We need a platform bench scale for market traders and small stores that works out the price as well as the weight. They weigh sacks and crates on the floor or on a low bench, and want to read weight, unit price and total from 2 m. It has to weigh to 300 kg in 50 g steps. Unit prices run to a few hundred and totals to several thousand, both in cents. A 400 x 300 mm crate must fit on it either way round, and people lift by hand, so keep the loading surface under 150 mm.

Traders are careless. A 75 kg sack stood on one corner must weigh the same as in the middle, and so must a full load 50 mm off centre. 450 kg put down by mistake mustn't ruin it. Keys get jabbed at 20 N with nothing on the scale, and somebody will lean on the display with 50 N when it's loaded. The display should turn to either side and tilt through at least 45 degrees. Floors are up to 1 degree off level. Expect 0 to 40 °C, damp and splashes. It must run 60 hours away from a socket, and otherwise on 100 to 240 V through an ordinary detachable lead (IEC C13).

One person packs it into a van with hand tools, so 17 kg at most, no taller than 950 mm, and no longer than 750 mm with the display facing the goods. We'll make 20,000 a year. We're a scale factory: our largest press is 200 tonnes, and assembly is by hand at benches.

The designer's answer:

**One cell or four**

300 kg is 2,943 N, and 50 g steps make 6,000 of them. The load may stand off centre, so the weighing element has to ignore where the force acts. Four cells in the corners would do that, but it means 80,000 cells a year to gauge, seal and match. I choose one single-point cell in the middle: two beams, each thinned twice, between stiff ends, so that the live end sinks without tilting.

It is aluminium 7075, 60 x 180 x 40 mm, rated at 500 kg. The 22 mm bores leave 9 mm at each flexure, 28 mm from the middle. At 300 kg the stress there is (2,943 / 2) x 28 / (60 x 9² / 6) = 51 MPa. With 4.5 V behind two 16 ohm span resistors, the 350 ohm bridge sees 4.1 V, and 2.2 mV/V x 4.1 x 300 / 500 / 6,000 gives about 0.9 µV a step. A 300 kg cell would give more signal, but 450 kg would then be 150% of its rating. The resistors are nickel, and trim the signal as the aluminium softens with heat.

**Getting the pan low**

The cell sits between two frames. If the upper one simply stood on the cell, 48 mm deep, the pan would be 158 mm up. So I sink its seat 20 mm below its deck and let its ribs straddle the cell, which brings the pan to 130 mm. Spacers 3 mm thick keep both frames off the cell's middle.

Each frame is a ribbed X that reaches to the corners; the upper one also has a rim under the pan's edge. Welded tube would need fourteen threaded bushes and a seat plate in the lower frame alone, trued after the heat has pulled them. At this volume I die-cast both in A380, with 4 mm walls, open ribs and 1.5 degrees of draft. A foundry has to cast them: over 0.07 m² at 40 MPa pushes a die apart with 2.8 MN, or 285 tonnes. Then I mill the seats, tap the holes and powder coat, with the seats masked.

The pan is 420 x 520 mm, so a 400 mm crate fits either way. It is drawn from 1.2 mm stainless 304 with 38 mm corners. Cutting the blank takes about 2,200 x 1.2 x 480 N = 1.27 MN, or 130 tonnes, which our press can do. A sheet that thin can't span between four corners with 300 kg on it. The rubber pads therefore stand only 0.8 mm proud, and a loaded pan lies down on the ribs.

Small feet are harder on the sheet than a spread load. Four of them under 300 kg press with 736 N each. A foot 20 mm square, midway between two ribs, bends a strip of its own width with 736 x (2 x gap - 20) / 16, and the strip gives way at 20 x 1.2² / 4 x 230 = 1,660 Nmm. Windows 108 mm wide would bring 9,000, so ribs cross them every 28 mm. That leaves gaps of 25 mm and a moment of 1,380. The longest rib, 300 mm from arm to arm, sees 736 x 300 / 8 / 310 = 89 MPa if it bears a foot alone.

**Stops for careless loading**

At 300 kg the cell should sink about 0.3 mm. A screw under its live end has a 0.6 mm gap, so a centred load reaches it at something over 500 kg. A corner load mostly twists the frames, so four more screws stand under the upper frame's corners, with 2.4 mm behind and 2.2 mm in front. Tighter gaps would protect better but touch during honest weighing. Jam nuts hold all five, and they are set under load.

**A display that stays put**

A loose display on a cable needs a shelf of its own. I put it on a column behind the pan, carried by the lower frame through a cast bracket, so that it isn't weighed. The tube is 35 x 1.2 mm stainless, 605 mm long. 50 N at the indicator's top, at most 766 mm above the socket's mouth, gives 50 x 766 / 1,041 mm³ = 37 MPa. A 25 mm tube would also hold, but would sway nearly three times as far.

A slit collar turns on the tube and is pinched by an M4 screw. On it hinges a tilt head. At worst the 50 N at the face's top edge acts 180 mm from the hinge; with the indicator's own weight, allowed at 2 kg, that is about 11 Nm. A knob turned at 1 Nm clamps an M6 bolt to roughly 830 N. Plain friction at 13 mm radius then holds only about 3 Nm, so I use 36 radial teeth. They push apart with about 620 N, which the bolt covers when freshly tightened; what is left once the ABS has crept is to be tested. They lock every 10 degrees from -15 to 45, and the face looks from 57 degrees up to 3 degrees down. Slackening the knob by a turn and a half frees them.

One set of teeth faces inward between the collar's cheeks, where the mould's core can't form it. It goes on a separate disc, glued in. Collar, head, disc and knob are moulded in ABS, the knob round its bolt.

**Mains beside a battery**

60 hours from a 6 V, 4 Ah sealed lead-acid block allows a mean of 67 mA. The three backlights take 45 mA and the bridge 12, which leaves only 10 for everything else. On the battery the controller therefore puts the lights out 20 seconds after the last weighing or key. Lit half the time, they leave 32. The mains inlet, fuse and a bought 100 to 240 V supply sit at one end of the indicator. A partition in both shells shuts them off from the battery, and the leads that cross it snap into keyholes in its edge. The shells and battery cover are flame-retardant ABS, with 2.5 mm walls in the shells. The rear shell's four sideways and slanting screw holes are drilled after moulding.

The displays have 5, 5 and 6 digits, which show 300.00 kg, 999.99 and 9,999.99. They are 14 mm high.

I buy the frames' raw castings, battery, supply, inlet, rocker switch, displays, keypad, connectors, bubble level, gauges and fasteners.

**Putting it together**

Feet, stops and bracket go into the lower frame first. The gauged and sealed cell is screwed down on its spacer, and its cable is clipped and led through the frame's spine into the bracket. The second spacer, upper frame, pads and pan follow. The column drops into the socket and two grub screws lock it; then come collar, disc, head and knob.

The indicator is wired with its shells open side by side. It then closes, takes its battery, slides on to the head past two detents and gets two screws. The cell's plug goes in last. Then the scale is calibrated, its stops are set and its corners tested.

**Against the brief**

- 300 kg in 50 g steps: the signal is there; noise and drift to be tested.
- 75 kg on a corner: I estimate the stops stay clear to about 85 kg over a pad. To be tested.
- Full load 50 mm off centre: clear by estimate, but only by about 0.1 mm on a rear diagonal. To be tested; if a stop touches, the rear arms must be stiffened.
- 450 kg: I estimate about 150 MPa in the frames against a yield of 160, which is too thin to count as met. The stress has to be worked out off centre too, and ribs near yield thickened. Then to be proof-loaded.
- The pan: met by the sum above for a spread load and for feet 20 mm square or larger. 300 kg on four smaller ones can still dent it. So can 450 kg put down by mistake on four under 23 mm: at 20 mm each brings 1,104 x 30 / 16 = 2,070 Nmm. The ribs must therefore move to every 23 mm, which makes it 1,104 x 20 / 16 = 1,380, and the buyer has still to say whether goods stand on smaller feet. With the pan off, the bubble level below is in sight between two ribs, and must stay so when they move.
- Crate: met, 420 x 520 mm.
- Loading surface: met, 130.5 mm with the mat, and about 140 with the feet run out for a 1 degree floor.
- Floor: met. 1 degree over the 570 mm diagonal is 10 mm, which leaves 28 mm of stud in its thread.
- Reading at 2 m: 14 mm is 24 minutes of arc, which is comfortable. Prices and totals: met.
- Tilt: met, 60 degrees. Swivel: met for about one turn, once the pinch screw is slackened; nothing stops it, and further turns wind up the cable. The collar needs a stop, which isn't in the model yet.
- 20 N jab when empty: I put the centre of mass 163 mm ahead of the rear feet, so tipping takes 15.6 x 9.81 x 0.163 / 0.79 = 32 N at the top keys. To be tested.
- 50 N lean: missed while the pan holds little. The column's bending is met, 37 MPa against a yield of 230; its thin wall at the grub screws and the plastic hinge are to be tested. Pushed back at the top, the scale tips unless the pan holds about (50 x 0.845 - 25) / (9.81 x 0.224) = 8 kg. With the display turned to a side and pushed that way, it takes 50 x 0.845 / (9.81 x 0.176) - 15.6 = 9 kg. Before release the lower frame needs stabilising feet that put the tipping edge 50 x 0.845 / (15.6 x 9.81) = 0.28 m from the centre of mass, behind, at both sides and on the diagonals between, or a lean can bring the scale down on someone. They must stand just clear of the floor, since the frame hasn't the strength to carry 450 kg that far out. They'll reach about 70 mm beyond the pan's sides, so their shape has to be checked for tripping. That shape, their fixing and a way to set them to a sloping floor have still to be worked out, and the model doesn't have them.
- 60 hours: to be tested, with the lights timed.
- 100 to 240 V and the C13 lead: met.
- 0 to 40 °C: to be tested. Damp and splashes: the cell is sealed and the switch has a boot, but the indicator has vents, so damp gets in and it can't be hosed. To be tested; if damp upsets the signal, the main board must be coated.
- Height: met, about 845 mm at the highest tilt. The short column suits a bench; on the floor the face's centre is only some 735 mm up and the user looks down at it.
- Length: met, 656 mm, or about 680 tilted fully back.
- Mass: met as drawn, 15.6 kg, which leaves 1.4 kg for the stabilising feet and the frames' added ribs and thickening.
- Packing: met. The pan lifts off, and the column comes out after one plug and two grub screws.

design.py (build123d, millimetres) builds the pieces and their assembly, and ends with product, the parts list, where each made piece names the folder of its shop programs. Its other words: bodies: what moves as one, the first standing still; joins: how the copies of a body hold; joints: a tree, each at 0 in the pose drawn; after: joints that move first; holds_by: the pair that keeps a setting, or hand, or load; loose: taken away before the rest moves; lifted: off the floor for this move; stops: copies that meet at the end of a range; cables: drawn only; order: each copy with the way it comes from, and how far; show: about six seconds of the product at work; comes_out: pulls right out; in_place: wound, tied or threaded where it sits; carries: the load of its use; yearly: how many are made in a year; spec: the ratings, loads, sizes and flows of such a product; turn: leaves its place by turning. Part 1 of 3:

FILE: design.py
import math

from build123d import *


# Pan
PAN_W, PAN_L, PAN_H, PAN_R, PAN_T, PAN_EDGE, PAN_Z = 420, 520, 63, 38, 1.2, 5, 130
MAT_W, MAT_L, MAT_R, MAT_T = 404, 506, 30, 0.5
PAD_D, PAD_T, PEG_D, PEG_L, BARB_D = 30, 0.8, 8, 9, 9.2  # thin, so that a loaded pan lies down on the frame

# Feet
FOOT_X, FOOT_Y, FOOT_D, FOOT_H, FOOT_RIM, FOOT_RIBS = 176, 224, 65, 18, 11, 48
STUD_D, STUD_L, STUD_Z, STUD_PITCH = 12, 50, 14, 1.75

# Load cell: 500 kg at 2.2 mV/V, fixed at its rear end
CELL_W, CELL_L, CELL_H, CELL_Z = 60, 180, 40, 65
FLEXURE_Y, FLEXURE_D, CELL_SLOT = 28, 22, 17
CELL_SCREW_X, CELL_SCREW_YS, CELL_THREAD = 19, (51, 79), 22
SEAT_Y = sum(CELL_SCREW_YS) / 2
SEAT_T, SPACER_L, SPACER_R, SPACER_T, M8_CLEAR, WASHER_T = 6, 48, 3, 3, 9, 1.6
GAUGE_W, GAUGE_L, GAUGE_T = 20, 14, 1
TERMINAL_AT, TERMINAL_PITCH, RESISTOR_YS = (-56, -12), 4, (-64, -48)
CABLE_D, CABLE_GROOVE_Y, SEALANT_T = 4.4, -72, 2.5  # the cable is pressed into a groove and potted there, which takes its pull

CAST_DRAFT, CAST_WALL, RIB_TIP, POCKET_R = 1.5, 4, 3.3, 2
HUB_X, HUB_Y, WAIST_R, ARM_ANGLE, ARM_SPREAD, ARM_END_R = 76, 116, 60, 48, 4.5, 21
RIB_X, RIB_Y, END_RIB_Y, BOSS_D = 37, 36, 96, 17
LOWER_Z, LOWER_H, FOOT_BOSS_R = 60, 34, 9.5
HUB_H, BELLY_RS = 48, (130, 260)  # the lower frame deepens toward its hub
SPINE_W, SPINE_END, SPINE_H, SPINE_STEP = 98, -250, 18, -180
UPPER_Z, UPPER_H, RIM_H, RIM_GAP = PAN_Z - PAN_T - PAD_T, 48, 22, 5
GRID_Y, GRID_STEP, UPPER_INSET = 112, 28, 4  # ribs this close let the pan's sheet bear 75 kg on a small foot
WELL_W, WELL_L, WELL_R, WELL_REAR_RS, WELL_FLOOR_R, WELL_RIB = 27.5, 26, 3, (8, 12), 2, 15  # wells for the cell's screws, and the long rib between them
RIB_CORE_W, RIB_CORE_L, RIB_CORE_Y, RIB_CORE_DEPTH = 6, 52, 67, 16.5  # the slot that cores that rib
FORK_AT, FORK_R, WAIST_RIB_AT, WAIST_RIB_R = (40, -70), 8, (68, 42), 6  # the rib corners that a rear load strains most, in the lower and the upper frame
FORK_CORES, FORK_CORE_D, FORK_CORE_DEPTH = ((39.5, -69), (RIB_X, 66.5)), 6, 19  # they core the lower frame's forks from the deck
STOP_REACH, STOP_BOSS_H, CORNER_STOP_L, MIDDLE_STOP_L = 48, 18, 30, 35
MIDDLE_GAP, REAR_GAP, FRONT_GAP = 0.6, 2.4, 2.2  # overload stops: clear with 300 kg from 110 behind centre to 100 ahead, or 85 kg over a pad; the rear ones touch before a frame yields
LEVEL_AT, LEVEL_D, LEVEL_H = (-22, -210), 15, 8  # in sight between two ribs of the upper frame
CLIP_AT, BRACKET_CLIP_AT, CLIP_THREAD, CABLE_WAY_Y = (16, -140), (4, -275, 33), 9, -220  # the cable dives through the spine into the bracket

# Column and bracket
COLUMN_Y, COLUMN_D, COLUMN_WALL, COLUMN_L, SOCKET_D = -360, 35, 1.2, 605, 35.4
BRACKET_END, BRACKET_TIP_W, BRACKET_ROOT_W, BRACKET_LOW, BRACKET_TOP = -390, 55, 88, 12, 79
RAMP_YS, BRACKET_DRAFT, GRUB_ZS, GRUB_L = (-325, -262), 1.5, (54, 70), 8
TONGUE_END, TONGUE_Z = -184, LOWER_Z - SPINE_H
BRACKET_SCREWS = [(x, y) for x in (-28, 28) for y in (-238, -198)]

# Hinge: sizes from its axis
HINGE_Z, TILT, TILT_RANGE = 666, 35, (-15, 45)  # the head leans forward by TILT
COLLAR_D, COLLAR_LOW, ROOF_Z, ROOF_T, COLLAR_WALL, SLIT = 46.5, -69, -20, 4, 3, 2.5
CHEEK_IN, CHEEK_OUT, CHEEK_R, CABLE_HOLE, CABLE_SLOT = 17.5, 22, 18, 20, 9  # the hole passes the cell's plug
EAR_X, EAR_Y, EAR_TOP, PINCH_Y, PINCH_Z = 5.5, -36, -46, -29.5, -58
BOLT_HOLE, KNOB_D, KNOB_H, STEM_D, STEM_L, LOBES, NUT_BOSS_H = 6.6, 29, 15, 12.5, 15, 6, 7
BOLT_L, BOLT_SINK = 60, 1.5
HEAD_IN, HEAD_OUT, HEAD_FACE, HEAD_R, NECK_Z = 9.5, 14.5, 15, 19, 19
NOSE_YS, HINGE_BOSS_D = (7, 13), 15
TEETH, TOOTH_RS, TOOTH_ROOT, TOOTH_TIP, TOOTH_H = 36, (11, 14.5), 1.7, 0.4, 0.9  # they lock the tilt every 10 degrees; their sizes
DISC_D, DISC_T, DISC_PEG_D, DISC_PEG_L, DISC_PEG_R, DISC_PEGS = 30, 2.35, 3, 4, 10, 4  # the right cheek's teeth are on a disc of their own
PLATE_W, PLATE_L, PLATE_Z, PLATE_TOP, TONGUE_W, TONGUE_T = 75, 50, 30, 41.5, 86, 2.7
PLATE_PARTING = PLATE_TOP - 0.1 - TONGUE_T
LOCK_X, LOCK_Z, LOCK_Y, LOCK_WALL, LOCK_DEPTH, WINDOW_W = 5.5, 37.8, -15, 3, 7.5, 35  # two screws lock the plate in the indicator's rails
COLUMN_Z = HINGE_Z + ROOF_Z - ROOF_T - COLUMN_L

# Indicator: x across, y up the rim, z from the seam to the back. The back and the underside lie in the frame DESK
CASE_W, CASE_H, CASE_R, WALL, DRAFT, EDGE_R = 250, 136, 11, 2.5, 1, 1.5
FRONT_H, FLANGE_T, CASE_SCREW_X, CASE_SCREW_Y, CASE_BOSS_Z = 27, 3, 114, 59, -3.5
WEDGE, BACK, UNDERSIDE, TOP_ANGLE, TOP = 42, 63.5, 69.5, 81, 60.8
DESK = Rot(X=-WEDGE)
LIP = (CASE_W - 2 * WALL - 0.4, CASE_H - 2 * WALL - 0.4, CASE_R - WALL)
DECK_W, DECK_H, DECK_CHAMFER, DECK_Z = 232, 120, 15, 25
INLET_AT, INLET_CUT, INLET_PANEL = (-77, 43, 33), (27.5, 20), 2  # IEC 60320 C14
SWITCH_AT, SWITCH_CUT = (-99.5, -37, 52), (13, 19.4)  # rocker 21 x 15
SOCKET_AT, SOCKET_HOLE, SOCKET_FLATS = (75, 17, 48), 16.2, 15  # round connector GX16, keyed by its flats
HUMP_X, CENTRE_X, BASE_X, BASE_Y, LEDGE_Y, SHOULDER_Y = -112, 61, 88.5, -48, 5, 30.5
RAIL_XS, RAIL_H, GROOVE_X, GROOVE_H, SKID_XS, SKID_H = (37, 49), 5.5, 45.5, 3, (74.5, 85.5), 5
COVER_W, COVER_H, COVER_T, COVER_WALL, COVER_Y = 117, 75, 4.5, 2.4, -23
HATCH_W, HATCH_H, LIP_X, LIP_T, LIP_H, TOE_L, COVER_RIB_YS = 108, 72.2, 52.8, 1.8, 7.5, 3.5, (-30, -15, 15, 30)
COVER_SCREW, COVER_SCREW_L, COVER_BOSS, COVER_HOLE, COVER_SINK = (20, -5), 8, 6.4, 3.2, 5.7  # y and z on the cover; one screw sunk in each side wall
BATTERY_L, BATTERY_W, BATTERY_T, SHELF_Z, SHELF_W, SHELF_Y, REST_X = 101, 70, 47, 15, 108, 2.5, 18  # standard 6 V 4 Ah block
PARTITION_X, LIP_Z, PARTITION_GAP = -59.3, -2.5, 0.4  # a wall in both shells shuts the mains side off from the battery's bay
LEAD_D, MAINS_LEAD_D, KEEPER_DEPTH = 1.4, 1.8, 3  # each lead that crosses it snaps into a keyhole in the wall of the shell that it starts in
FRONT_KEEPERS, REAR_KEEPERS = [(-47, LEAD_D), (-43, LEAD_D)], [(-39, LEAD_D), (-35, LEAD_D), (50, MAINS_LEAD_D)]  # y and lead: the supply's two; the rocker's two and the earth
DETENT_XS, DETENT_YS, DETENT_H = (26, 35), (-37.5, -20), 1  # two sprung fingers keep the indicator on its plate until it is screwed
HINGE_BACK = 44.5
VENT_Y, VENT_W, VENT_L, VENT_PITCH, VENTS = -52.5, 1.6, 6, 5, 16  # for the buzzer and the battery's gas

# The indicator's front and inside
BOARD_AT, BOARD_W, BOARD_H, BOARD_R, BOARD_T, BOARD_HOLES, LCD_HOLE = (58, 0, -17), 104, 108, 3, 1.6, (92, 96), 1
LCDS = ((34, 5), (0, 5), (-34, 6))  # height on the board, digits
DIGIT_H, DIGIT_STEP, LCD_H, LCD_T, LIGHT_T, PIN_PITCH, PIN_ROW = 14, 10.5, 26, 2.8, 4, 2.54, -14.3
PANE_W, PANE_H, PANE_R, PANE_T, RECESS = 86, 104, 4, 1, 0.5
FOAM, FOAM_X = (12, 24, 2, 5), 43  # width, length, corner, thickness; near the cover's lips, so that it stays flat
KEYPAD_X, KEYPAD_W, KEYPAD_H, KEY_PITCH, TAIL_X = -58, 92, 108, 20, -18
SUPPLY_AT, FUSE_AT, FUSE_HOLES = (-88, -22, -17), (-88, 30, -17), 22
PILOT, CASE_PILOT, PLUG_L = 2.3, 2.9, 48
HEADERS = {"supply": (-38.5, 48), "switch": (-24, 48), "battery": (-12, 48), "cell": (35, 24), "keypad": (-46, -8)}  # pin 1 on the board
HEADER_PITCH = 2.5

# Bought parts
NUTS = {4: (7, 3.2), 6: (10, 5.2), 8: (13, 6.8), 12: (18, 6), 16: (18, 2)}  # across flats, height
BOLT_HEADS = {6: 4, 8: 5.3, 12: 7.5}
INLET_PINS = [(-7, -2), (7, -2), (0, 2)]  # live, neutral, earth: IEC 60320 has the live pin on the left, seen from outside with the earth on top
SOCKET_PINS = [tuple(Vector(3.8, 0).rotate(Axis.Z, 126 + 72 * i))[:2] for i in range(5)]
ROCKER_L, ROCKER_W, ROCKER_RIM, ROCKER_CUT_L, ROCKER_CUT_W, ROCKER_PANEL_MIN = 21, 15, 2, 19.2, 13, 0.8
ROCKER_PANEL_MAX, ROCKER_DEPTH, ROCKER_TILT, ROCKER_TAB_W, ROCKER_TAB_L, ROCKER_TABS = 2.5, 12.5, 10, 4.8, 7.5, [[0, 0], [7, 0]]
TAG_T, TAG_L = 0.5, 13.5
CLIP_D, CLIP_W, CLIP_T, CLIP_BEND, CLIP_HOLE, CLIP_HX, CLIP_END, CLIP_LEGS = 4, 10, 1.2, 1, 4.4, 10, 15, 2.6
PSU_L, PSU_W, PSU_H, PSU_PX, PSU_PY, PSU_HOLE = 55, 35, 20, 48, 28, 3.2

LOW = (Align.CENTER, Align.CENTER, Align.MIN)
HIGH = (Align.CENTER, Align.CENTER, Align.MAX)
FEET = [(i * FOOT_X, j * FOOT_Y) for i in (-1, 1) for j in (-1, 1)]
STOP_X, STOP_Y, _ = Vector(FOOT_X, FOOT_Y) - Vector(STOP_REACH, 0).rotate(Axis.Z, ARM_ANGLE)
STOPS = [(i * STOP_X, j * STOP_Y) for i in (-1, 1) for j in (-1, 1)]
LIVE_SCREWS = [(x, y) for x in (-CELL_SCREW_X, CELL_SCREW_X) for y in CELL_SCREW_YS]
FIXED_SCREWS = [(x, -y) for x, y in LIVE_SCREWS]
LOWER_SEAT = CELL_Z - SPACER_T - LOWER_Z
UPPER_SEAT = CELL_Z + CELL_H + SPACER_T - UPPER_Z
HEAD_PLAY = CHEEK_IN - HEAD_FACE


def slope(degrees):
    return math.tan(math.radians(degrees))


def grid(at, spacing):
    return [(at[0] + i * spacing[0] / 2, at[1] + j * spacing[1] / 2) for i in (-1, 1) for j in (-1, 1)]


def posts(points, z, d, h, draft):
    """Round bosses or core pins of diameter d at level z, which taper over the height h (downward if negative)."""
    r = d / 2 - abs(h) * slope(draft)
    with BuildPart() as post:
        with BuildSketch(Plane.XZ):
            Polygon((0, z), (d / 2, z), (r, z + h), (0, z + h), align=None)
        revolve()
    return Part([copy for x, y in points for copy in (Pos(x, y) * post.part).solids()])


def holes(points, z, d, depth):
    """Plain holes from level z downward (upward if the depth is negative)."""
    return posts(points, z, d, -depth, 0)


def slab(w, l, r, z, h, draft=0, edge=0, at=(0, 0)):
    """A rounded rectangle at level z, drawn over the height h, with its far edge rounded."""
    with BuildPart() as body:
        with BuildSketch(Plane.XY.offset(z)):
            with Locations(at):
                RectangleRounded(w, l, r) if r else Rectangle(w, l)
        extrude(amount=h, taper=draft)
        if edge:
            fillet(body.edges().group_by(Axis.Z)[-1 if h > 0 else 0], edge)
    return body.part


# ---------------------------------------------------------------- platform
def pan_form(inset):
    return slab(PAN_W - 2 * inset, PAN_L - 2 * inset, PAN_R - inset, -PAN_H, PAN_H - inset, edge=PAN_EDGE - inset)


def make_pan():
    with BuildPart() as pan:
        add(pan_form(0))
        add(pan_form(PAN_T), mode=Mode.SUBTRACT)
    return pan.part


def make_mat():
    return slab(MAT_W, MAT_L, MAT_R, 0, MAT_T)


def make_pad():
    with BuildPart() as pad:
        with BuildSketch(Plane.XZ):
            Polygon((0, PAD_T), (PAD_D / 2 - 0.5, PAD_T), (PAD_D / 2, 0), (PEG_D / 2, 0), (PEG_D / 2, -CAST_WALL - 0.2), (BARB_D / 2, -CAST_WALL - 0.4),
                    (PEG_D / 2 - 1, -PEG_L), (0, -PEG_L), align=None)
        revolve()
    return pad.part


def x_plan(inset=0, spine=False):
    """The outline of a frame's X; the lower one has a spine that carries the bracket."""
    end, r = Vector(FOOT_X, FOOT_Y), ARM_END_R - inset
    right, tip, left = (end + Vector(r, 0).rotate(Axis.Z, ARM_ANGLE + a) for a in (ARM_SPREAD - 90, 0, 90 - ARM_SPREAD))
    x, y = HUB_X - inset, HUB_Y - inset
    with BuildSketch() as plan:
        with BuildLine():
            Polyline(left, (left.X - (left.Y - y) / slope(ARM_ANGLE - ARM_SPREAD), y), (0, y), (0, 0), (x, 0), (x, right.Y - (right.X - x) * slope(ARM_ANGLE + ARM_SPREAD)), right)
            ThreePointArc(right, tip, left)
        make_face()
        mirror(about=Plane.YZ)
        mirror(about=Plane.XZ)
        if spine:
            with Locations((0, SPINE_END / 2)):
                RectangleRounded(SPINE_W - 2 * inset, -SPINE_END - 2 * inset, 9 - inset)
        fillet([v for v in plan.vertices() if abs(v.X) < HUB_X + 1 and HUB_X < abs(v.Y) < 160], 6 + inset)
        fillet([v for v in plan.vertices() if abs(v.Y) < HUB_X], WAIST_R + inset)
    return plan.sketch


def bars(lines):
    """Ribs in plan, from point to point, mirrored to the left."""
    with BuildSketch() as ribs:
        for a, b in lines:
            with Locations((Vector(a) + Vector(b)) / 2):
                Rectangle(math.dist(a, b), RIB_TIP, rotation=math.degrees(math.atan2(b[1] - a[1], b[0] - a[0])))
        mirror(about=Plane.YZ)
    return ribs.sketch


def on_arm(back, side=0, end=1):
    """A point of the front (1) or rear (-1) right arm, measured back from the foot."""
    x, y, _ = Vector(FOOT_X, FOOT_Y) - Vector(back, side).rotate(Axis.Z, ARM_ANGLE)
    return x, end * y


def x_ribs():
    """The arms' ribs, and a zigzag down each side of the hub that keeps it from twisting under a corner load."""
    root = (FOOT_X - RIB_X) / math.cos(math.radians(ARM_ANGLE))
    lines = []
    for end in (-1, 1):
        zigzag = [(RIB_X, 0), (HUB_X + 2, end * RIB_Y), on_arm(root, 0, end), on_arm(0, 0, end)]
        lines += [((0, end * END_RIB_Y), (RIB_X, end * END_RIB_Y)), *zip(zigzag, zigzag[1:])]
        lines += [(on_arm(back, -35, end), on_arm(back, 35, end)) for back in (STOP_REACH, 125)]
    return lines


def twins(point):
    return [(side * point[0], point[1]) for side in (-1, 1)]


def corners(plan, point):
    """The plan's corner next to a point, and its twin on the left."""
    return [plan.vertices().sort_by_distance(twin)[0] for twin in twins(point)]


def pockets(plan, z, depth, floor=0.8):
    """The hollows between ribs: from the ribs' tips at level z up, with draft and round corners."""
    hollows = []
    for face in plan.faces():
        with BuildPart() as hollow:
            extrude(Pos(Z=z) * Face(face.outer_wire().offset_2d(-POCKET_R).offset_2d(POCKET_R)), depth, dir=(0, 0, 1), taper=CAST_DRAFT)
            if floor:
                fillet(hollow.edges().group_by(Axis.Z)[-1], floor)
        hollows.append(hollow.part)
    return hollows


def arm_cups(depth, inset=0, boss=0):
    """The hollows in the arms' ends; a boss of that radius stands in each."""
    r, lean = ARM_END_R - inset - CAST_WALL, (depth - CAST_WALL) * slope(CAST_DRAFT)
    with BuildPart() as cup:
        with BuildSketch(Plane.XZ) as section:
            Polygon((boss, -depth), (r, -depth), (r - lean, -CAST_WALL), (boss + lean if boss else 0, -CAST_WALL), align=None)
            fillet([v for v in section.vertices().group_by(Axis.Y)[-1] if v.X > 1], 1.5)
        revolve()
    return [Pos(x, y) * cup.part for x, y in FEET]


def lower_casting():
    with BuildSketch() as cells:
        add(x_plan(CAST_WALL, spine=True))
        x, y = BRACKET_SCREWS[-1]
        spine = [((0, RIB_Y), (0, y)), ((RIB_X, HUB_Y), (RIB_X, -END_RIB_Y)), ((RIB_X, -END_RIB_Y), (x, SPINE_END)), ((0, y), (SPINE_W / 2, y))]
        brace = [((0, RIB_Y), (RIB_X, FOOT_Y - (FOOT_X - RIB_X) * slope(ARM_ANGLE)))]  # leads each front arm's rib past the middle stop into the centre rib
        add(bars(x_ribs() + spine + brace + [((0, y), (RIB_X, y)) for y in (-SEAT_Y, -RIB_Y, 0, RIB_Y)]), mode=Mode.SUBTRACT)
        with Locations(*STOPS, *BRACKET_SCREWS):
            Circle(BOSS_D / 2, mode=Mode.SUBTRACT)
        with Locations(*FEET):
            Circle(ARM_END_R - 1, mode=Mode.SUBTRACT)
        fillet(corners(cells, FORK_AT), FORK_R)
    with BuildPart() as frame:
        extrude(x_plan(spine=True), -HUB_H, dir=(0, 0, 1), taper=CAST_DRAFT)
        with BuildSketch(Plane.XZ):
            Polygon((0, 0), (0, -HUB_H), (BELLY_RS[0], -HUB_H), (BELLY_RS[1], -LOWER_H), (PAN_L, -LOWER_H), (PAN_L, 0), align=None)
        revolve(mode=Mode.INTERSECT)
        add(slab(CELL_W + 6, SPACER_L + 6, 5, 0, LOWER_SEAT, 10, at=(0, -SEAT_Y)))
        with BuildSketch(Plane.YZ):  # the step in which the bracket's tongue lies
            Polygon((SPINE_END - 1, -SPINE_H), (SPINE_END - 1, -HUB_H), (SPINE_STEP + 36, -HUB_H), (SPINE_STEP, -SPINE_H), align=None)
        extrude(amount=SPINE_W / 2 + 1, both=True, mode=Mode.SUBTRACT)
        add([*pockets(cells.sketch, -HUB_H, HUB_H - CAST_WALL), *arm_cups(LOWER_H, boss=FOOT_BOSS_R), posts(STOPS, -HUB_H, 12, HUB_H - STOP_BOSS_H, 3)], mode=Mode.SUBTRACT)
        add([posts([(0, SEAT_Y)], -1, BOSS_D + 1, 1 - STOP_BOSS_H, 3), posts([CLIP_AT], -1, 10, -8, 3)])
        add([posts([(0, CABLE_WAY_Y)], -CAST_WALL, CABLE_HOLE + 0.5, CAST_WALL, 3), *[posts(twins(core), 0, FORK_CORE_D, -FORK_CORE_DEPTH, 2) for core in FORK_CORES]], mode=Mode.SUBTRACT)
    return frame.part


LOWER_TAPS = [(STUD_D, STUD_PITCH, LOWER_H, FEET), (8, 1.25, STOP_BOSS_H, STOPS + [(0, SEAT_Y)] + BRACKET_SCREWS), (4, 0.7, CLIP_THREAD, [CLIP_AT])]  # size, pitch, length, places


def make_lower_frame():
    with BuildPart() as frame:
        add(lower_casting())
        add([holes(FIXED_SCREWS, LOWER_SEAT, M8_CLEAR, SEAT_T), *[holes(points, 0, d, depth) for d, _, depth, points in LOWER_TAPS]], mode=Mode.SUBTRACT)
    return frame.part

def seat_wells():
    """They leave a cross of ribs on the seat. The long rib carries a rear load's moment into the deck, so it is wide and flares at its rear end."""
    with BuildPart() as wells:
        with BuildSketch() as plan:
            with Locations(*grid((0, SEAT_Y), (WELL_W + WELL_RIB, WELL_L + CAST_WALL))):
                Rectangle(WELL_W, WELL_L)
            fillet([corner for row in plan.vertices().group_by(Axis.Y)[1:] for corner in row], WELL_R)
            for x, r in zip((WELL_RIB / 2, WELL_RIB / 2 + WELL_W), WELL_REAR_RS):
                fillet(corners(plan, (x, SEAT_Y - CAST_WALL / 2 - WELL_L)), r)
        extrude(amount=UPPER_SEAT + SEAT_T, taper=3)
        fillet(wells.edges().group_by(Axis.Z)[0], WELL_FLOOR_R)
        add(slab(RIB_CORE_W, RIB_CORE_L, RIB_CORE_W / 2 - 0.1, 0, -RIB_CORE_DEPTH, 3, 1.5, at=(0, RIB_CORE_Y)))
    return wells.part

def upper_casting():
    w, l, r = PAN_W - 2 * RIM_GAP, PAN_L - 2 * RIM_GAP, PAN_R - RIM_GAP
    with BuildSketch() as windows:
        RectangleRounded(w - 2 * CAST_WALL, l - 2 * CAST_WALL, r - CAST_WALL)
        add(x_plan(UPPER_INSET), mode=Mode.SUBTRACT)
        lines = [((0, -l / 2), (0, l / 2)), ((0, 0), (w / 2, 0))] + [(on_arm(0, 0, end), on_arm(-2 * ARM_END_R, 0, end)) for end in (-1, 1)]
        add(bars(lines + [((HUB_X, y), (w / 2, y)) for y in (-GRID_Y, GRID_Y)]), mode=Mode.SUBTRACT)
    with BuildSketch() as cells:
        add(x_plan(UPPER_INSET + CAST_WALL))
        add(bars(x_ribs() + [((RIB_X, -HUB_Y), (RIB_X, HUB_Y))]), mode=Mode.SUBTRACT)
        with Locations(*FEET):
            Circle(ARM_END_R - UPPER_INSET - 1, mode=Mode.SUBTRACT)
        fillet(corners(cells, WAIST_RIB_AT), WAIST_RIB_R)
    with BuildPart() as frame:
        add(slab(w, l, r, 0, -RIM_H, CAST_DRAFT))
        add(pockets(windows.sketch, -RIM_H, RIM_H, floor=0), mode=Mode.SUBTRACT)
        rib_top = RIB_TIP + 2 * RIM_H * slope(CAST_DRAFT)
        add([slab(2 * FOOT_X if y == FOOT_Y else w - CAST_WALL, rib_top, 0, 0, -RIM_H, CAST_DRAFT, at=(0, end * y))
             for y in range(GRID_STEP, FOOT_Y + 1, GRID_STEP) if y != GRID_Y for end in (-1, 1)])  # across the windows; the outermost end in the arms
        extrude(x_plan(UPPER_INSET), -UPPER_H, dir=(0, 0, 1), taper=CAST_DRAFT)
        add([*pockets(cells.sketch, -UPPER_H, UPPER_H - CAST_WALL), *arm_cups(UPPER_H, UPPER_INSET)], mode=Mode.SUBTRACT)
        over_cell = [slab(2 * RIB_X, CAST_WALL + 0.5, 0, -1, UPPER_SEAT + 3, 3, at=(0, y)) for y in (-SEAT_Y, -RIB_Y, 0)]
        add([*over_cell, slab(2 * RIB_X + 2, 2 * (END_RIB_Y - SEAT_Y) + 2, 0, -1, UPPER_SEAT + 1, 3, at=(0, SEAT_Y))])
        add([seat_wells(), posts(FEET, -CAST_WALL, PEG_D + 0.2, CAST_WALL, 3)], mode=Mode.SUBTRACT)
    return frame.part


def make_upper_frame():
    with BuildPart() as frame:
        add(upper_casting())
        add(holes(LIVE_SCREWS, 0, M8_CLEAR, -UPPER_SEAT), mode=Mode.SUBTRACT)
    return frame.part


def make_cell():
    """Two beams, each thinned twice, between two stiff ends: the live end sinks without tilting."""
    with BuildPart() as cell:
        Box(CELL_W, CELL_L, CELL_H)
        with BuildSketch(Plane.YZ):
            Rectangle(2 * FLEXURE_Y, CELL_SLOT)
            with Locations((-FLEXURE_Y, 0), (FLEXURE_Y, 0)):
                Circle(FLEXURE_D / 2)
        extrude(amount=CELL_W, both=True, mode=Mode.SUBTRACT)
        add(holes(LIVE_SCREWS, CELL_H / 2, 8, CELL_THREAD), mode=Mode.SUBTRACT)
        add(holes(FIXED_SCREWS, -CELL_H / 2, 8, -CELL_THREAD), mode=Mode.SUBTRACT)
        add(holes(LIVE_SCREWS, CELL_H / 2, 6.8, CELL_THREAD + 4), mode=Mode.SUBTRACT)
        add(holes(FIXED_SCREWS, -CELL_H / 2, 6.8, -CELL_THREAD - 4), mode=Mode.SUBTRACT)
        with BuildSketch(Plane.YZ.offset(CELL_W / 2)):
            SlotCenterPoint((-CELL_L / 2, TERMINAL_AT[1]), (CABLE_GROOVE_Y, TERMINAL_AT[1]), CABLE_D)
        extrude(amount=-CABLE_D, mode=Mode.SUBTRACT)
    return cell.part


def make_spacer():
    with BuildPart() as spacer:
        add(slab(CELL_W, SPACER_L, SPACER_R, 0, SPACER_T))
        add(holes([(x, y - SEAT_Y) for x, y in LIVE_SCREWS], SPACER_T, M8_CLEAR, SPACER_T), mode=Mode.SUBTRACT)
    return spacer.part


def foot_form():
    r = FOOT_D / 2
    with BuildPart() as foot:
        with BuildSketch(Plane.XZ):
            Polygon((0, 0), (16, 0), (17, 3), (23, 3), (24, 0), (r, 0), (r, FOOT_RIM), (r - 3, FOOT_RIM + 1), (r - 5, FOOT_H), (0, FOOT_H), align=None)
        revolve()
        with PolarLocations(r + 0.4, FOOT_RIBS):
            Cylinder(1.2, FOOT_H, align=LOW, mode=Mode.SUBTRACT)
    return foot.part


def make_foot():
    with BuildPart() as foot:
        add(foot_form())
        add(Pos(Z=STUD_Z) * Rot(X=180) * make_hex_bolt(STUD_D, STUD_L), mode=Mode.SUBTRACT)
    return foot.part


# ---------------------------------------------------------------- column and hinge
def bracket_form(inset):
    tip, root = BRACKET_TIP_W / 2, BRACKET_ROOT_W / 2
    with BuildPart() as form:
        with BuildSketch(Plane.XY.offset(BRACKET_LOW)) as plan:
            Polygon((tip, BRACKET_END), (root, SPINE_END), (root, TONGUE_END), (-root, TONGUE_END), (-root, SPINE_END), (-tip, BRACKET_END), align=None)
            fillet(plan.vertices().group_by(Axis.Y)[1], 150)
            fillet(plan.vertices().group_by(Axis.Y)[0] + plan.vertices().group_by(Axis.Y)[-1], 10)
            offset(amount=-inset)
        extrude(amount=BRACKET_TOP, taper=BRACKET_DRAFT)
        with BuildSketch(Plane.YZ) as side:
            Polygon((-420, 0), (-160, 0), (-160, TONGUE_Z), (RAMP_YS[1], TONGUE_Z), (RAMP_YS[0], BRACKET_TOP), (-420, BRACKET_TOP), align=None)
            fillet([v for v in side.vertices() if round(v.X) in RAMP_YS], 20)
            offset(amount=-inset)
        extrude(amount=root + 1, both=True, mode=Mode.INTERSECT)
        fillet([e for f in form.faces() if f.normal_at().Z > 0.5 for e in f.edges() if abs(e.center().X) > 1 or not -380 < e.center().Y < -190], 6 - inset)
    return form.part


def bracket_openings():
    """The cable's way into the socket, the screws' holes, and the cable's way in from the spine."""
    return [posts([(0, COLUMN_Y)], BRACKET_LOW, 27, COLUMN_Z + 1 - BRACKET_LOW, 3), posts(BRACKET_SCREWS, TONGUE_Z - CAST_WALL - 1, M8_CLEAR + 1, CAST_WALL + 1, 5),
            posts([(0, CABLE_WAY_Y)], TONGUE_Z - CAST_WALL - 1, CABLE_HOLE + 0.5, CAST_WALL + 1, 3)]


def bracket_casting():
    with BuildPart() as inside:
        add(posts([(0, COLUMN_Y)], BRACKET_TOP, COLUMN_D + 10, COLUMN_Z - CAST_WALL - BRACKET_TOP, BRACKET_DRAFT))
        add(slab(10.2, 12, 0, BRACKET_TOP, GRUB_ZS[0] - 5 - BRACKET_TOP, 1, at=(0, BRACKET_END + 6)))  # the grub screws' web
        for x in (-13, 13):
            add(slab(5.5, TONGUE_END - COLUMN_Y, 0, BRACKET_TOP, BRACKET_LOW + 1 - BRACKET_TOP, 1.2, at=(x, (TONGUE_END + COLUMN_Y) / 2 + 14)))
        x, y, z = BRACKET_CLIP_AT
        add([posts([(x, y)], z + 18, 11, -18, 3), slab(26, 5, 0, z + 18, -18, 3, at=(0, y))])  # the clip's boss, tied to both ribs
    with BuildPart() as room:
        add(bracket_form(CAST_WALL))
        add(inside.part, mode=Mode.SUBTRACT)
    with BuildPart() as bracket:
        add(bracket_form(0))
        add(room.part, mode=Mode.SUBTRACT)
        add(bracket_openings(), mode=Mode.SUBTRACT)
    return bracket.part


def make_bracket():
    with BuildPart() as bracket:
        add(bracket_casting())
        add(holes([(0, COLUMN_Y)], BRACKET_TOP, SOCKET_D, BRACKET_TOP - COLUMN_Z), mode=Mode.SUBTRACT)
        add(posts([(0, COLUMN_Y)], BRACKET_TOP, SOCKET_D + 2, -1.5, 45), mode=Mode.SUBTRACT)
        add([holes([BRACKET_CLIP_AT[:2]], BRACKET_CLIP_AT[2], d, -depth) for d, depth in ((4, CLIP_THREAD), (3.3, CLIP_THREAD + 2))], mode=Mode.SUBTRACT)
        with BuildSketch(Plane.XZ.offset(-COLUMN_Y)):
            with Locations(*[(0, z) for z in GRUB_ZS]):
                Circle(3)
        extrude(amount=COLUMN_Y - BRACKET_END, mode=Mode.SUBTRACT)
    return bracket.part


def make_column():
    with BuildPart() as column:
        with BuildSketch():
            Circle(COLUMN_D / 2)
            Circle(COLUMN_D / 2 - COLUMN_WALL, mode=Mode.SUBTRACT)
        extrude(amount=COLUMN_L)
    return column.part


def across(x, y, z):
    """A place whose own z runs along x."""
    return Plane.YZ.offset(x).location * Pos(y, z)


def collar_bore():
    """The bore with its eight ribs, which grip the column, and the slit."""
    high = ROOF_Z - ROOF_T - COLLAR_LOW
    rib = slab(8, 3.2, 0, COLLAR_LOW + high, -high, 0.6)
    with BuildPart() as bore:
        add(posts([(0, 0)], COLLAR_LOW, COLLAR_D - 2 * COLLAR_WALL, high, 0.6))
        with PolarLocations(COLUMN_D / 2 + 3, 8, start_angle=22.5):
            add(rib, mode=Mode.SUBTRACT)
        add(holes([(0, 0)], COLLAR_LOW, COLUMN_D + 0.1, -high))
        add(posts([(0, 0)], COLLAR_LOW, COLUMN_D + 2, 2, 30))
        add(slab(SLIT + 0.4, -EAR_Y, 0, COLLAR_LOW, high, 0.6, at=(0, EAR_Y / 2 - 10)))
    return bore.part


def collar_side():
    """Half of the roof, a cheek and an ear, drawn along z from the parting; y is the collar's height."""
    r, under = COLLAR_D / 2 + 0.4, ROOF_Z - ROOF_T - 0.5
    with BuildPart() as side:
        for y in (COLLAR_LOW + 1.5, EAR_TOP - 1.5):
            add(slab(-EAR_Y, 2.6, 0, 0, r, 1, at=(EAR_Y / 2, y)))
        with BuildSketch(Plane.XZ):  # trims the two gussets
            Polygon((EAR_Y + 1, 0), (-15, 0), (-15, 17), (EAR_Y + 1, EAR_X - 1), align=None)
        extrude(amount=-COLLAR_LOW, mode=Mode.INTERSECT)
        add(slab(-EAR_Y - 10, EAR_TOP - COLLAR_LOW, 1, 0, EAR_X, 1, at=(EAR_Y / 2 - 5, (EAR_TOP + COLLAR_LOW) / 2)))
        with BuildSketch():
            Polygon((-r, under), (r, under), (r, ROOF_Z - 2.5), (CHEEK_R + 1, ROOF_Z), (-CHEEK_R - 1, ROOF_Z), (-r, ROOF_Z - 2.5), align=None)
        extrude(amount=CHEEK_OUT, taper=0.6)
        with BuildSketch(Plane.XY.offset(CHEEK_IN)):
            Circle(CHEEK_R)
            Rectangle(2 * CHEEK_R, 2 - ROOF_Z, align=(Align.CENTER, Align.MAX))
        extrude(amount=CHEEK_OUT - CHEEK_IN, taper=2)
        add(posts([(PINCH_Y, PINCH_Z)], EAR_X, 4.7, -EAR_X, 1), mode=Mode.SUBTRACT)
    return side.part


def nut_boss():
    with BuildPart() as boss:
        add(posts([(0, 0)], 0, KNOB_D, NUT_BOSS_H, 1))
        fillet(boss.edges().sort_by(Axis.Z)[-1], 1)
        add(posts([(0, 0)], NUT_BOSS_H, KNOB_D - 5, -NUT_BOSS_H, 1), mode=Mode.SUBTRACT)
        add(posts([(0, 0)], 0, 16, NUT_BOSS_H - 1, 1))
        with BuildSketch(Plane.XY.offset(NUT_BOSS_H)):
            RegularPolygon(NUTS[6][0] / 2 + 0.2, 6, major_radius=False)
        extrude(amount=-NUT_BOSS_H, taper=0.6, mode=Mode.SUBTRACT)
    return boss.part


PEGS = [tuple(Vector(DISC_PEG_R, 0).rotate(Axis.Z, 360 * i / DISC_PEGS))[:2] for i in range(DISC_PEGS)]


def cable_slot(d, z, h, draft=0):
    with BuildPart() as slot:
        with BuildSketch(Plane.XY.offset(z)):
            SlotCenterPoint((0, -CABLE_SLOT / 2), (0, 0), d)
        extrude(amount=h, taper=draft)
    return slot.part


def make_collar():
    side, boss, bore = across(0, 0, 0) * collar_side(), across(CHEEK_OUT, 0, 0) * nut_boss(), collar_bore()
    with BuildPart() as collar:
        add(side)
        mirror(about=Plane.YZ)
        add(posts([(0, 0)], COLLAR_LOW, COLLAR_D, ROOF_Z - 3 - COLLAR_LOW, 0.3))
        add(boss)
        add(bore, mode=Mode.SUBTRACT)
        add(cable_slot(CABLE_HOLE + 0.5, ROOF_Z, -ROOF_T, 3), mode=Mode.SUBTRACT)
        for side, points, d in ((-1, [(0, 0)], STEM_D + 0.2), (1, [(0, 0)], BOLT_HOLE), (1, PEGS, DISC_PEG_D + 0.6)):  # the knob's stem passes the left cheek; glue fills the pegs' play
            add(across(0, 0, 0) * posts(points, side * CHEEK_OUT, d, side * (CHEEK_IN - CHEEK_OUT), 1), mode=Mode.SUBTRACT)
    return collar.part


def teeth(phase=0, over=0):
    """A ring of radial V teeth on z = 0. With over they are longer and higher, to cut the grooves that they mesh with."""
    tip = TOOTH_TIP - (TOOTH_ROOT - TOOTH_TIP) * over / TOOTH_H
    with BuildPart() as tooth:
        with BuildSketch(Plane.YZ.offset(TOOTH_RS[0] - 2 * over)):
            Polygon((-TOOTH_ROOT / 2, 0), (TOOTH_ROOT / 2, 0), (tip / 2, TOOTH_H + over), (-tip / 2, TOOTH_H + over), align=None)
        extrude(amount=TOOTH_RS[1] - TOOTH_RS[0] + 8 * over)
    return [Rot(Z=phase + 360 * i / TEETH) * tooth.part for i in range(TEETH)]


def make_disc():
    """Its grooves take the head's teeth, whose roots lie on z = 0; its pegs key it to the collar."""
    with BuildPart() as disc:
        add([posts([(0, 0)], HEAD_PLAY, DISC_D, -DISC_T, 2), posts(PEGS, HEAD_PLAY, DISC_PEG_D, DISC_PEG_L, 0.6)])
        add([*teeth(-TILT, 0.15), posts([(0, 0)], 0, BOLT_HOLE + 0.2, HEAD_PLAY, 2)], mode=Mode.SUBTRACT)
    return disc.part


def knob_form():
    r, top = KNOB_D / 2, STEM_L + KNOB_H
    flute = posts([(0, 0)], top, 8, -KNOB_H, 1)
    with BuildPart() as knob:
        add(posts([(0, 0)], STEM_L, KNOB_D, KNOB_H, 1))
        fillet(knob.edges().sort_by(Axis.Z)[-1], 1.5)
        with PolarLocations(r + 2.2, LOBES, start_angle=30):
            add(flute, mode=Mode.SUBTRACT)
        add(posts([(0, 0)], STEM_L, KNOB_D - 6, KNOB_H - 3, 1), mode=Mode.SUBTRACT)
        add(posts([(0, 0)], top - 2, 16.5, 2 - KNOB_H, 1))
        add(posts([(0, 0)], STEM_L, STEM_D, -STEM_L, 1))
        add(posts([(0, 0)], top, 11, -7, 3), mode=Mode.SUBTRACT)
    return knob.part


def make_knob():
    with BuildPart() as knob:
        add(knob_form())
        add(Pos(Z=STEM_L + BOLT_SINK) * make_hex_bolt(6, BOLT_L), mode=Mode.SUBTRACT)
    return knob.part


def head_cheeks():
    """Both cheeks. Their flat noses lie on the collar's roof at the ends of the tilt."""
    rear, front = ([Vector(way * y, ROOF_Z).rotate(Axis.Z, angle) for y in NOSE_YS] for way, angle in zip((-1, 1), TILT_RANGE))
    arc = [Vector(0, -HEAD_R).rotate(Axis.Z, angle) for angle in (TILT_RANGE[0], sum(TILT_RANGE) / 2, TILT_RANGE[1])]
    with BuildPart() as cheeks:
        with BuildSketch(Plane.YZ):
            with BuildLine():
                Polyline(arc[2], *front, (front[1].X + 0.6, PLATE_Z + 1), (-HEAD_R - 0.7, PLATE_Z + 1), (0.5 - HEAD_R, -8), *rear[::-1], arc[0])
                ThreePointArc(*arc)
            make_face()
        extrude(amount=HEAD_OUT + 1, both=True)
        add(slab(2 * HEAD_OUT, 60, 0, PLATE_Z + 1, -60, 0.6), mode=Mode.INTERSECT)
    return cheeks.part


def head_notches():
    """The window over the two screws, and the gate at the front that passes their lugs."""
    return [slab(w, 12, 0, PLATE_TOP, PLATE_Z + 3.5 - PLATE_TOP, 3, at=(0, y)) for w, y in ((WINDOW_W, -PLATE_L / 2), (2 * LOCK_X + 10, PLATE_L / 2))]


def make_head():
    under, neck_x = PLATE_PARTING, (HEAD_IN + CHEEK_OUT) / 2
    with BuildPart() as tray:  # less the wall that takes the two screws
        add(slab(PLATE_W - 6, PLATE_L - 6, 1.5, PLATE_TOP, PLATE_Z + 3 - PLATE_TOP, 2))
        add(slab(2 * HEAD_IN + 4, LOCK_WALL + 0.1, 0, PLATE_Z + 3, PLATE_TOP - PLATE_Z - 3, 0.6, at=(0, LOCK_Y - LOCK_WALL / 2)), mode=Mode.SUBTRACT)
        with BuildSketch(Plane.XZ.offset(-LOCK_Y - 1)):
            with Locations((-LOCK_X, LOCK_Z + 3), (LOCK_X, LOCK_Z + 3)):
                SlotCenterToCenter(6, 3.3, rotation=90)
        extrude(amount=LOCK_WALL + 2)
    with BuildPart() as head:
        add(slab(2 * CHEEK_OUT, 2 * HEAD_R + 2.5, 1.5, PLATE_Z, NECK_Z - 1 - PLATE_Z, 1))
        for side in (-1, 1):
            split(bisect_by=Plane(Pos(side * HEAD_OUT, 0, NECK_Z) * Rot(Y=-2 * side)))
        add(head_cheeks())
        add(slab(2 * HEAD_IN + 1, 60, 0, ROOF_Z - 5, PLATE_Z + 5 - ROOF_Z, 0.6), mode=Mode.SUBTRACT)
        with BuildSketch(Plane.YZ):  # the hollow web round the bolt
            Circle(6.5)
            Polygon((-6.5, 0), (6.5, 0), (7.5, PLATE_Z), (-7.5, PLATE_Z), align=None)
        extrude(amount=HEAD_IN + 1, both=True)
        add([slab(PLATE_W, PLATE_L, 3, under, PLATE_Z - under, 2, 1.5), slab(PLATE_W, PLATE_L, 3, under, PLATE_TOP - under, 2), slab(TONGUE_W, PLATE_L - 10, 1.5, under, TONGUE_T, 2),
             *[across(side * (HEAD_IN + 2), 0, 0) * posts([(0, 0)], 0, d, side * (HEAD_FACE - HEAD_IN - 2), 1) for side, d in ((-1, HINGE_BOSS_D), (1, DISC_D))]])
        add([across(HEAD_FACE, 0, 0) * tooth for tooth in teeth()])  # the knob pushes them into the disc
        add([tray.part, *head_notches(), slab(2 * HEAD_IN + 1, 9, 1.5, PLATE_TOP, 6 - PLATE_TOP, 1),
             *[across(0, 0, 0) * posts([(0, 0)], side * CHEEK_IN, BOLT_HOLE + 0.1, -side * CHEEK_IN, 0.6) for side in (-1, 1)],
             *[slab(6.5, 2 * HEAD_R - 3, 1.5, PLATE_TOP, NECK_Z + 3 - PLATE_TOP, 1, at=(side * neck_x, 0)) for side in (-1, 1)]], mode=Mode.SUBTRACT)
    return head.part


# ---------------------------------------------------------------- indicator
def facing(angle, distance):
    """A plane whose normal leans from the back toward the top by the angle."""
    return Plane(Rot(X=-angle)).offset(distance)


def block(xs, ys, cuts, inset=0, edge=0, z=-5):
    """A step of the rear shell: a rectangle at the seam, drawn back with draft, and cut off by planes (angle, distance)."""
    grow = -2 * (z * slope(DRAFT) + inset)
    with BuildPart() as step:
        add(slab(xs[1] - xs[0] + grow, ys[1] - ys[0] + grow, 0, z, 100 - z, DRAFT, at=(sum(xs) / 2, sum(ys) / 2)))
        for angle, distance in cuts:
            split(bisect_by=facing(angle, distance - inset), keep=Keep.BOTTOM)
        if edge:
            fillet([e for e in step.edges() if e.center().Z > z + 1], edge)
    return step.part


ROOF, BACK_CUT, BASE_CUT = (TOP_ANGLE, TOP), (WEDGE, BACK), (WEDGE - 90, UNDERSIDE)

STEPS = [((-95.5, -50), (15, DECK_H / 2), [(0, INLET_AT[2]), ROOF]),  # round the inlet
         ((-CENTRE_X, CENTRE_X), (-10, DECK_H / 2), [BACK_CUT, ROOF, BASE_CUT]),  # round the battery
         ((-BASE_X, BASE_X), (BASE_Y, LEDGE_Y), [BACK_CUT, BASE_CUT]),  # the wedge that it stands on
         ((HUMP_X, -50), (19, SHOULDER_Y), [(WEDGE, SWITCH_AT[2] + 4)]),
         ((-BASE_X, -50), (-8, SHOULDER_Y), [(WEDGE, SWITCH_AT[2] + 4)]),
         ((HUMP_X, -50), (-16, 26), [(WEDGE, SWITCH_AT[2]), (0, 73)]),  # round the switch
         ((50, BASE_X), (-8, SHOULDER_Y), [(0, SOCKET_AT[2])]),  # round the socket
         *[(sorted(i * x for x in SKID_XS), (BASE_Y - SKID_H, -8), [(WEDGE, BACK - 0.5), (WEDGE - 90, UNDERSIDE + SKID_H)]) for i in (-1, 1)]]


def rear_form(inset):
    with BuildPart() as form:
        with BuildSketch(Plane.XY.offset(-5)) as deck:
            Rectangle(DECK_W + 0.5 - 2 * inset, DECK_H + 0.5 - 2 * inset)
            chamfer(deck.vertices(), DECK_CHAMFER - 0.6 * inset)
            fillet(deck.vertices(), 7 - inset)
        extrude(amount=DECK_Z + 5 - inset, taper=DRAFT)
        fillet(form.edges().group_by(Axis.Z)[-1], EDGE_R + 1 - 0.8 * inset)
        split(bisect_by=facing(TOP_ANGLE, TOP - inset), keep=Keep.BOTTOM)
        add([block(*step, inset, 0 if inset else EDGE_R) for step in STEPS])
    return form.part

def hatch_steel():
    """What the cavity reaches through the hatch, down to the battery's shelf."""
    top = COVER_Y + HATCH_H / 2
    with BuildPart() as end_stops:  # they keep the battery off its tabs
        for side in (-1, 1):
            add(slab(20, 140, 0, 0, 90, 1, at=(side * (BATTERY_L / 2 + 0.7 + 10), 0)))
        split(bisect_by=facing(WEDGE, SHELF_Z + 15), keep=Keep.BOTTOM)
    with BuildPart() as steel:
        with BuildSketch(Plane.XY.offset(90)):
            with Locations((0, SHELF_Y - 4)):
                Rectangle(HATCH_W + 5.2, 70, align=(Align.CENTER, Align.MIN))
        extrude(amount=-90, taper=2)
        split(bisect_by=facing(WEDGE, SHELF_Z), keep=Keep.TOP)
        split(bisect_by=facing(WEDGE + 90, top), keep=Keep.BOTTOM)
        add(end_stops.part, mode=Mode.SUBTRACT)
    return steel.part


def rail_steel(side):
    """What the core reaches through the underside, to form a rail's groove."""
    with BuildPart() as steel:
        add(block(sorted((0, side * GROOVE_X)), (BASE_Y + 4, -7), [(WEDGE - 90, UNDERSIDE + GROOVE_H)]))
        split(bisect_by=Plane(Pos(X=side * (RAIL_XS[0] - 4)) * Rot(Y=side * 93)))
    return steel.part


def detent_slots():
    """With the rails' grooves, they cut the two fingers free."""
    slots = [((DETENT_XS[0] - 2.2, DETENT_XS[0] + 2.2), (DETENT_YS[0] - 2.2, DETENT_YS[1])), ((DETENT_XS[0] - 2.2, GROOVE_X - 2), (DETENT_YS[0] - 2.2, DETENT_YS[0] + 2.2))]
    return [block(sorted(side * x for x in xs), ys, [BASE_CUT]) for xs, ys in slots for side in (-1, 1)]


def detents():
    """A bump on each finger: the plate's front wall runs up its ramp and drops off its steep end."""
    z, y = HINGE_BACK - PLATE_L / 2 + 3.2, -UNDERSIDE
    with BuildPart() as bumps:
        with BuildSketch(Plane.YZ.offset(DETENT_XS[0] + 2.5)):
            Polygon((y, z), (y - DETENT_H, z + 1.2), (y - DETENT_H, z + 2), (y, z + 6), (y + 1, z + 3), align=None)
        extrude(amount=5)
        mirror(about=Plane.YZ)
    return DESK * bumps.part


COVER_SCREW_AT = (DESK * Pos(0, COVER_Y + COVER_SCREW[0], BACK + COVER_SCREW[1])).position
SIDE_X = CENTRE_X - COVER_SCREW_AT.Z * slope(DRAFT)
COVER_SCREWS = [Pos(COVER_SCREW_AT) * Pos(X=side * SIDE_X) * Rot(Y=side * 90) for side in (-1, 1)]
CASE_SCREWS = grid((0, 0), (2 * CASE_SCREW_X, 2 * CASE_SCREW_Y))


def hatch():
    """The opening, and a notch in each side of it for the cover's bosses."""
    y = COVER_SCREW_AT.Y
    return [DESK * slab(HATCH_W, HATCH_H, 0, BACK, -WALL - 1, at=(0, COVER_Y)), block((-CENTRE_X, CENTRE_X), (y - 5, y + 13), [(WEDGE, BACK + WALL)], WALL, z=36)]


def barrel(d, flats, h):
    with BuildPart() as keyed:
        with BuildSketch():
            Circle(d / 2)
            Rectangle(flats, d + 1, mode=Mode.INTERSECT)
        extrude(amount=h)
    return keyed.part


def screw_wells():
    return posts(CASE_SCREWS, FLANGE_T, 8.5, CASE_BOSS_Z + WALL - FLANGE_T, 3)


def keepers(leads, edge, side):
    """Keyholes in a partition's edge, above it (1) or below (-1): a flared mouth, a throat 0.3 under the lead's size, and a round seat."""
    seat = edge + side * KEEPER_DEPTH
    with BuildPart() as keyholes:
        with BuildSketch(Plane.YZ.offset(PARTITION_X)):
            for y, d in leads:
                mouth, root = d / 2 + 0.4, d / 2 - 0.25
                Polygon((y - mouth, edge), (y + mouth, edge), (y + root, seat), (y - root, seat), align=None)
                with Locations((y, seat)):
                    Circle(d / 2 + 0.05)
        extrude(amount=2, both=True)
    return keyholes.part


def rear_moulding():
    top = COVER_Y + HATCH_H / 2
    with BuildPart() as shelf:  # holds the battery's upper front edge
        add(slab(SHELF_W, 70, 0, 60, -70, 1, at=(0, SHELF_Y + 35)))
        split(bisect_by=facing(WEDGE, SHELF_Z - WALL), keep=Keep.TOP)
        split(bisect_by=facing(WEDGE + 90, top + WALL), keep=Keep.BOTTOM)
    with BuildPart() as ribs:
        for x in (-32, 0, 32):
            add(slab(2.2, 44, 0, 40, -36, 0.6, at=(x, 40)))
        split(bisect_by=facing(WEDGE + 90, top + 1), keep=Keep.TOP)
    with BuildPart() as rests:  # the battery lies on these, with its lower front edge against their heels
        heel, mouth = (Vector(COVER_Y - BATTERY_W / 2, z).rotate(Axis.Z, -WEDGE) for z in (SHELF_Z, BACK))
        for side in (-1, 1):
            add(slab(2.4, 60, 0, 95, -55, 0.5, at=(side * REST_X, -25)))
        with BuildSketch(Plane.YZ):
            Polygon((BASE_Y, heel.Y - 8), (heel.X - 0.2, heel.Y - 8), tuple(heel)[:2], tuple(mouth)[:2], (mouth.X, 95), (BASE_Y, 95), align=None)
        extrude(amount=2 * REST_X, both=True, mode=Mode.INTERSECT)
    partition = slab(3, CASE_H, 0, 95, -100, 0.5, at=(PARTITION_X, 0)) - keepers(REAR_KEEPERS, LIP_Z, 1)
    with BuildPart() as room:
        add(rear_form(WALL))
        add(slab(LIP[0] - 3, LIP[1] - 3, LIP[2] - 1.5, LIP_Z, -LIP_Z, 3))
        add([shelf.part, ribs.part, rests.part, partition], mode=Mode.SUBTRACT)
    with BuildPart() as shell:
        add(rear_form(0))
        split(bisect_by=Plane.XY)
        add(slab(CASE_W, CASE_H, CASE_R, 0, FLANGE_T, 3, 1))
        add(slab(*LIP, 0, LIP_Z, 5))
        rails = [block(sorted(side * x for x in RAIL_XS), (BASE_Y, -8), [BACK_CUT, (WEDGE - 90, UNDERSIDE + RAIL_H)], z=30) for side in (-1, 1)]
        lugs = [block((x - 4.2, x + 4.2), (-24, -8), [(WEDGE, HINGE_BACK - LOCK_Y), (WEDGE - 90, UNDERSIDE + 7)], z=60) for x in (-LOCK_X, LOCK_X)]
        add([*rails, *lugs, detents()])
        add(room.part, mode=Mode.SUBTRACT)
        add(posts(CASE_SCREWS, 0, 11.5, CASE_BOSS_Z, 3))
        add([rail_steel(-1), rail_steel(1), *detent_slots(), hatch_steel(), *hatch(), screw_wells(), holes(CASE_SCREWS, 0, 3.9, -CASE_BOSS_Z),
             DESK * slab(*SWITCH_CUT, 0, SWITCH_AT[2], -WALL, at=SWITCH_AT[:2]), slab(*INLET_CUT, 1.5, INLET_AT[2], -WALL, at=INLET_AT[:2]),
             slab(INLET_CUT[0] + 3, 10, 0, INLET_AT[2] - INLET_PANEL, -1, at=INLET_AT[:2]), Pos(SOCKET_AT) * barrel(SOCKET_HOLE, SOCKET_FLATS + 0.2, -WALL)], mode=Mode.SUBTRACT)
        with BuildSketch(Plane.XY.offset(DECK_Z)):
            with Locations((0, VENT_Y)), GridLocations(VENT_PITCH, 0, VENTS, 1):
                SlotOverall(VENT_L, VENT_W, rotation=90)
        extrude(amount=-WALL, mode=Mode.SUBTRACT)
    return shell.part


LOCK_AT = [(x, LOCK_Z - PLATE_TOP - UNDERSIDE) for x in (-LOCK_X, LOCK_X)]


def make_rear_shell():
    with BuildPart() as shell:
        add(rear_moulding())
        add(DESK * holes(LOCK_AT, HINGE_BACK - LOCK_Y, PILOT, LOCK_DEPTH), mode=Mode.SUBTRACT)
        with Locations(*COVER_SCREWS):
            CounterSinkHole(COVER_HOLE / 2, COVER_SINK / 2, WALL + 0.2, 90)
    return shell.part


BOARD_SCREWS, SUPPLY_SCREWS = grid(BOARD_AT, BOARD_HOLES), grid(SUPPLY_AT, (PSU_PY, PSU_PX))
INNER_SCREWS = BOARD_SCREWS + SUPPLY_SCREWS + [(FUSE_AT[0] + side * FUSE_HOLES / 2, FUSE_AT[1]) for side in (-1, 1)]


def front_form(inset):
    return slab(CASE_W - 2 * inset, CASE_H - 2 * inset, CASE_R - inset, 0, inset - FRONT_H, 3, 4 - inset)
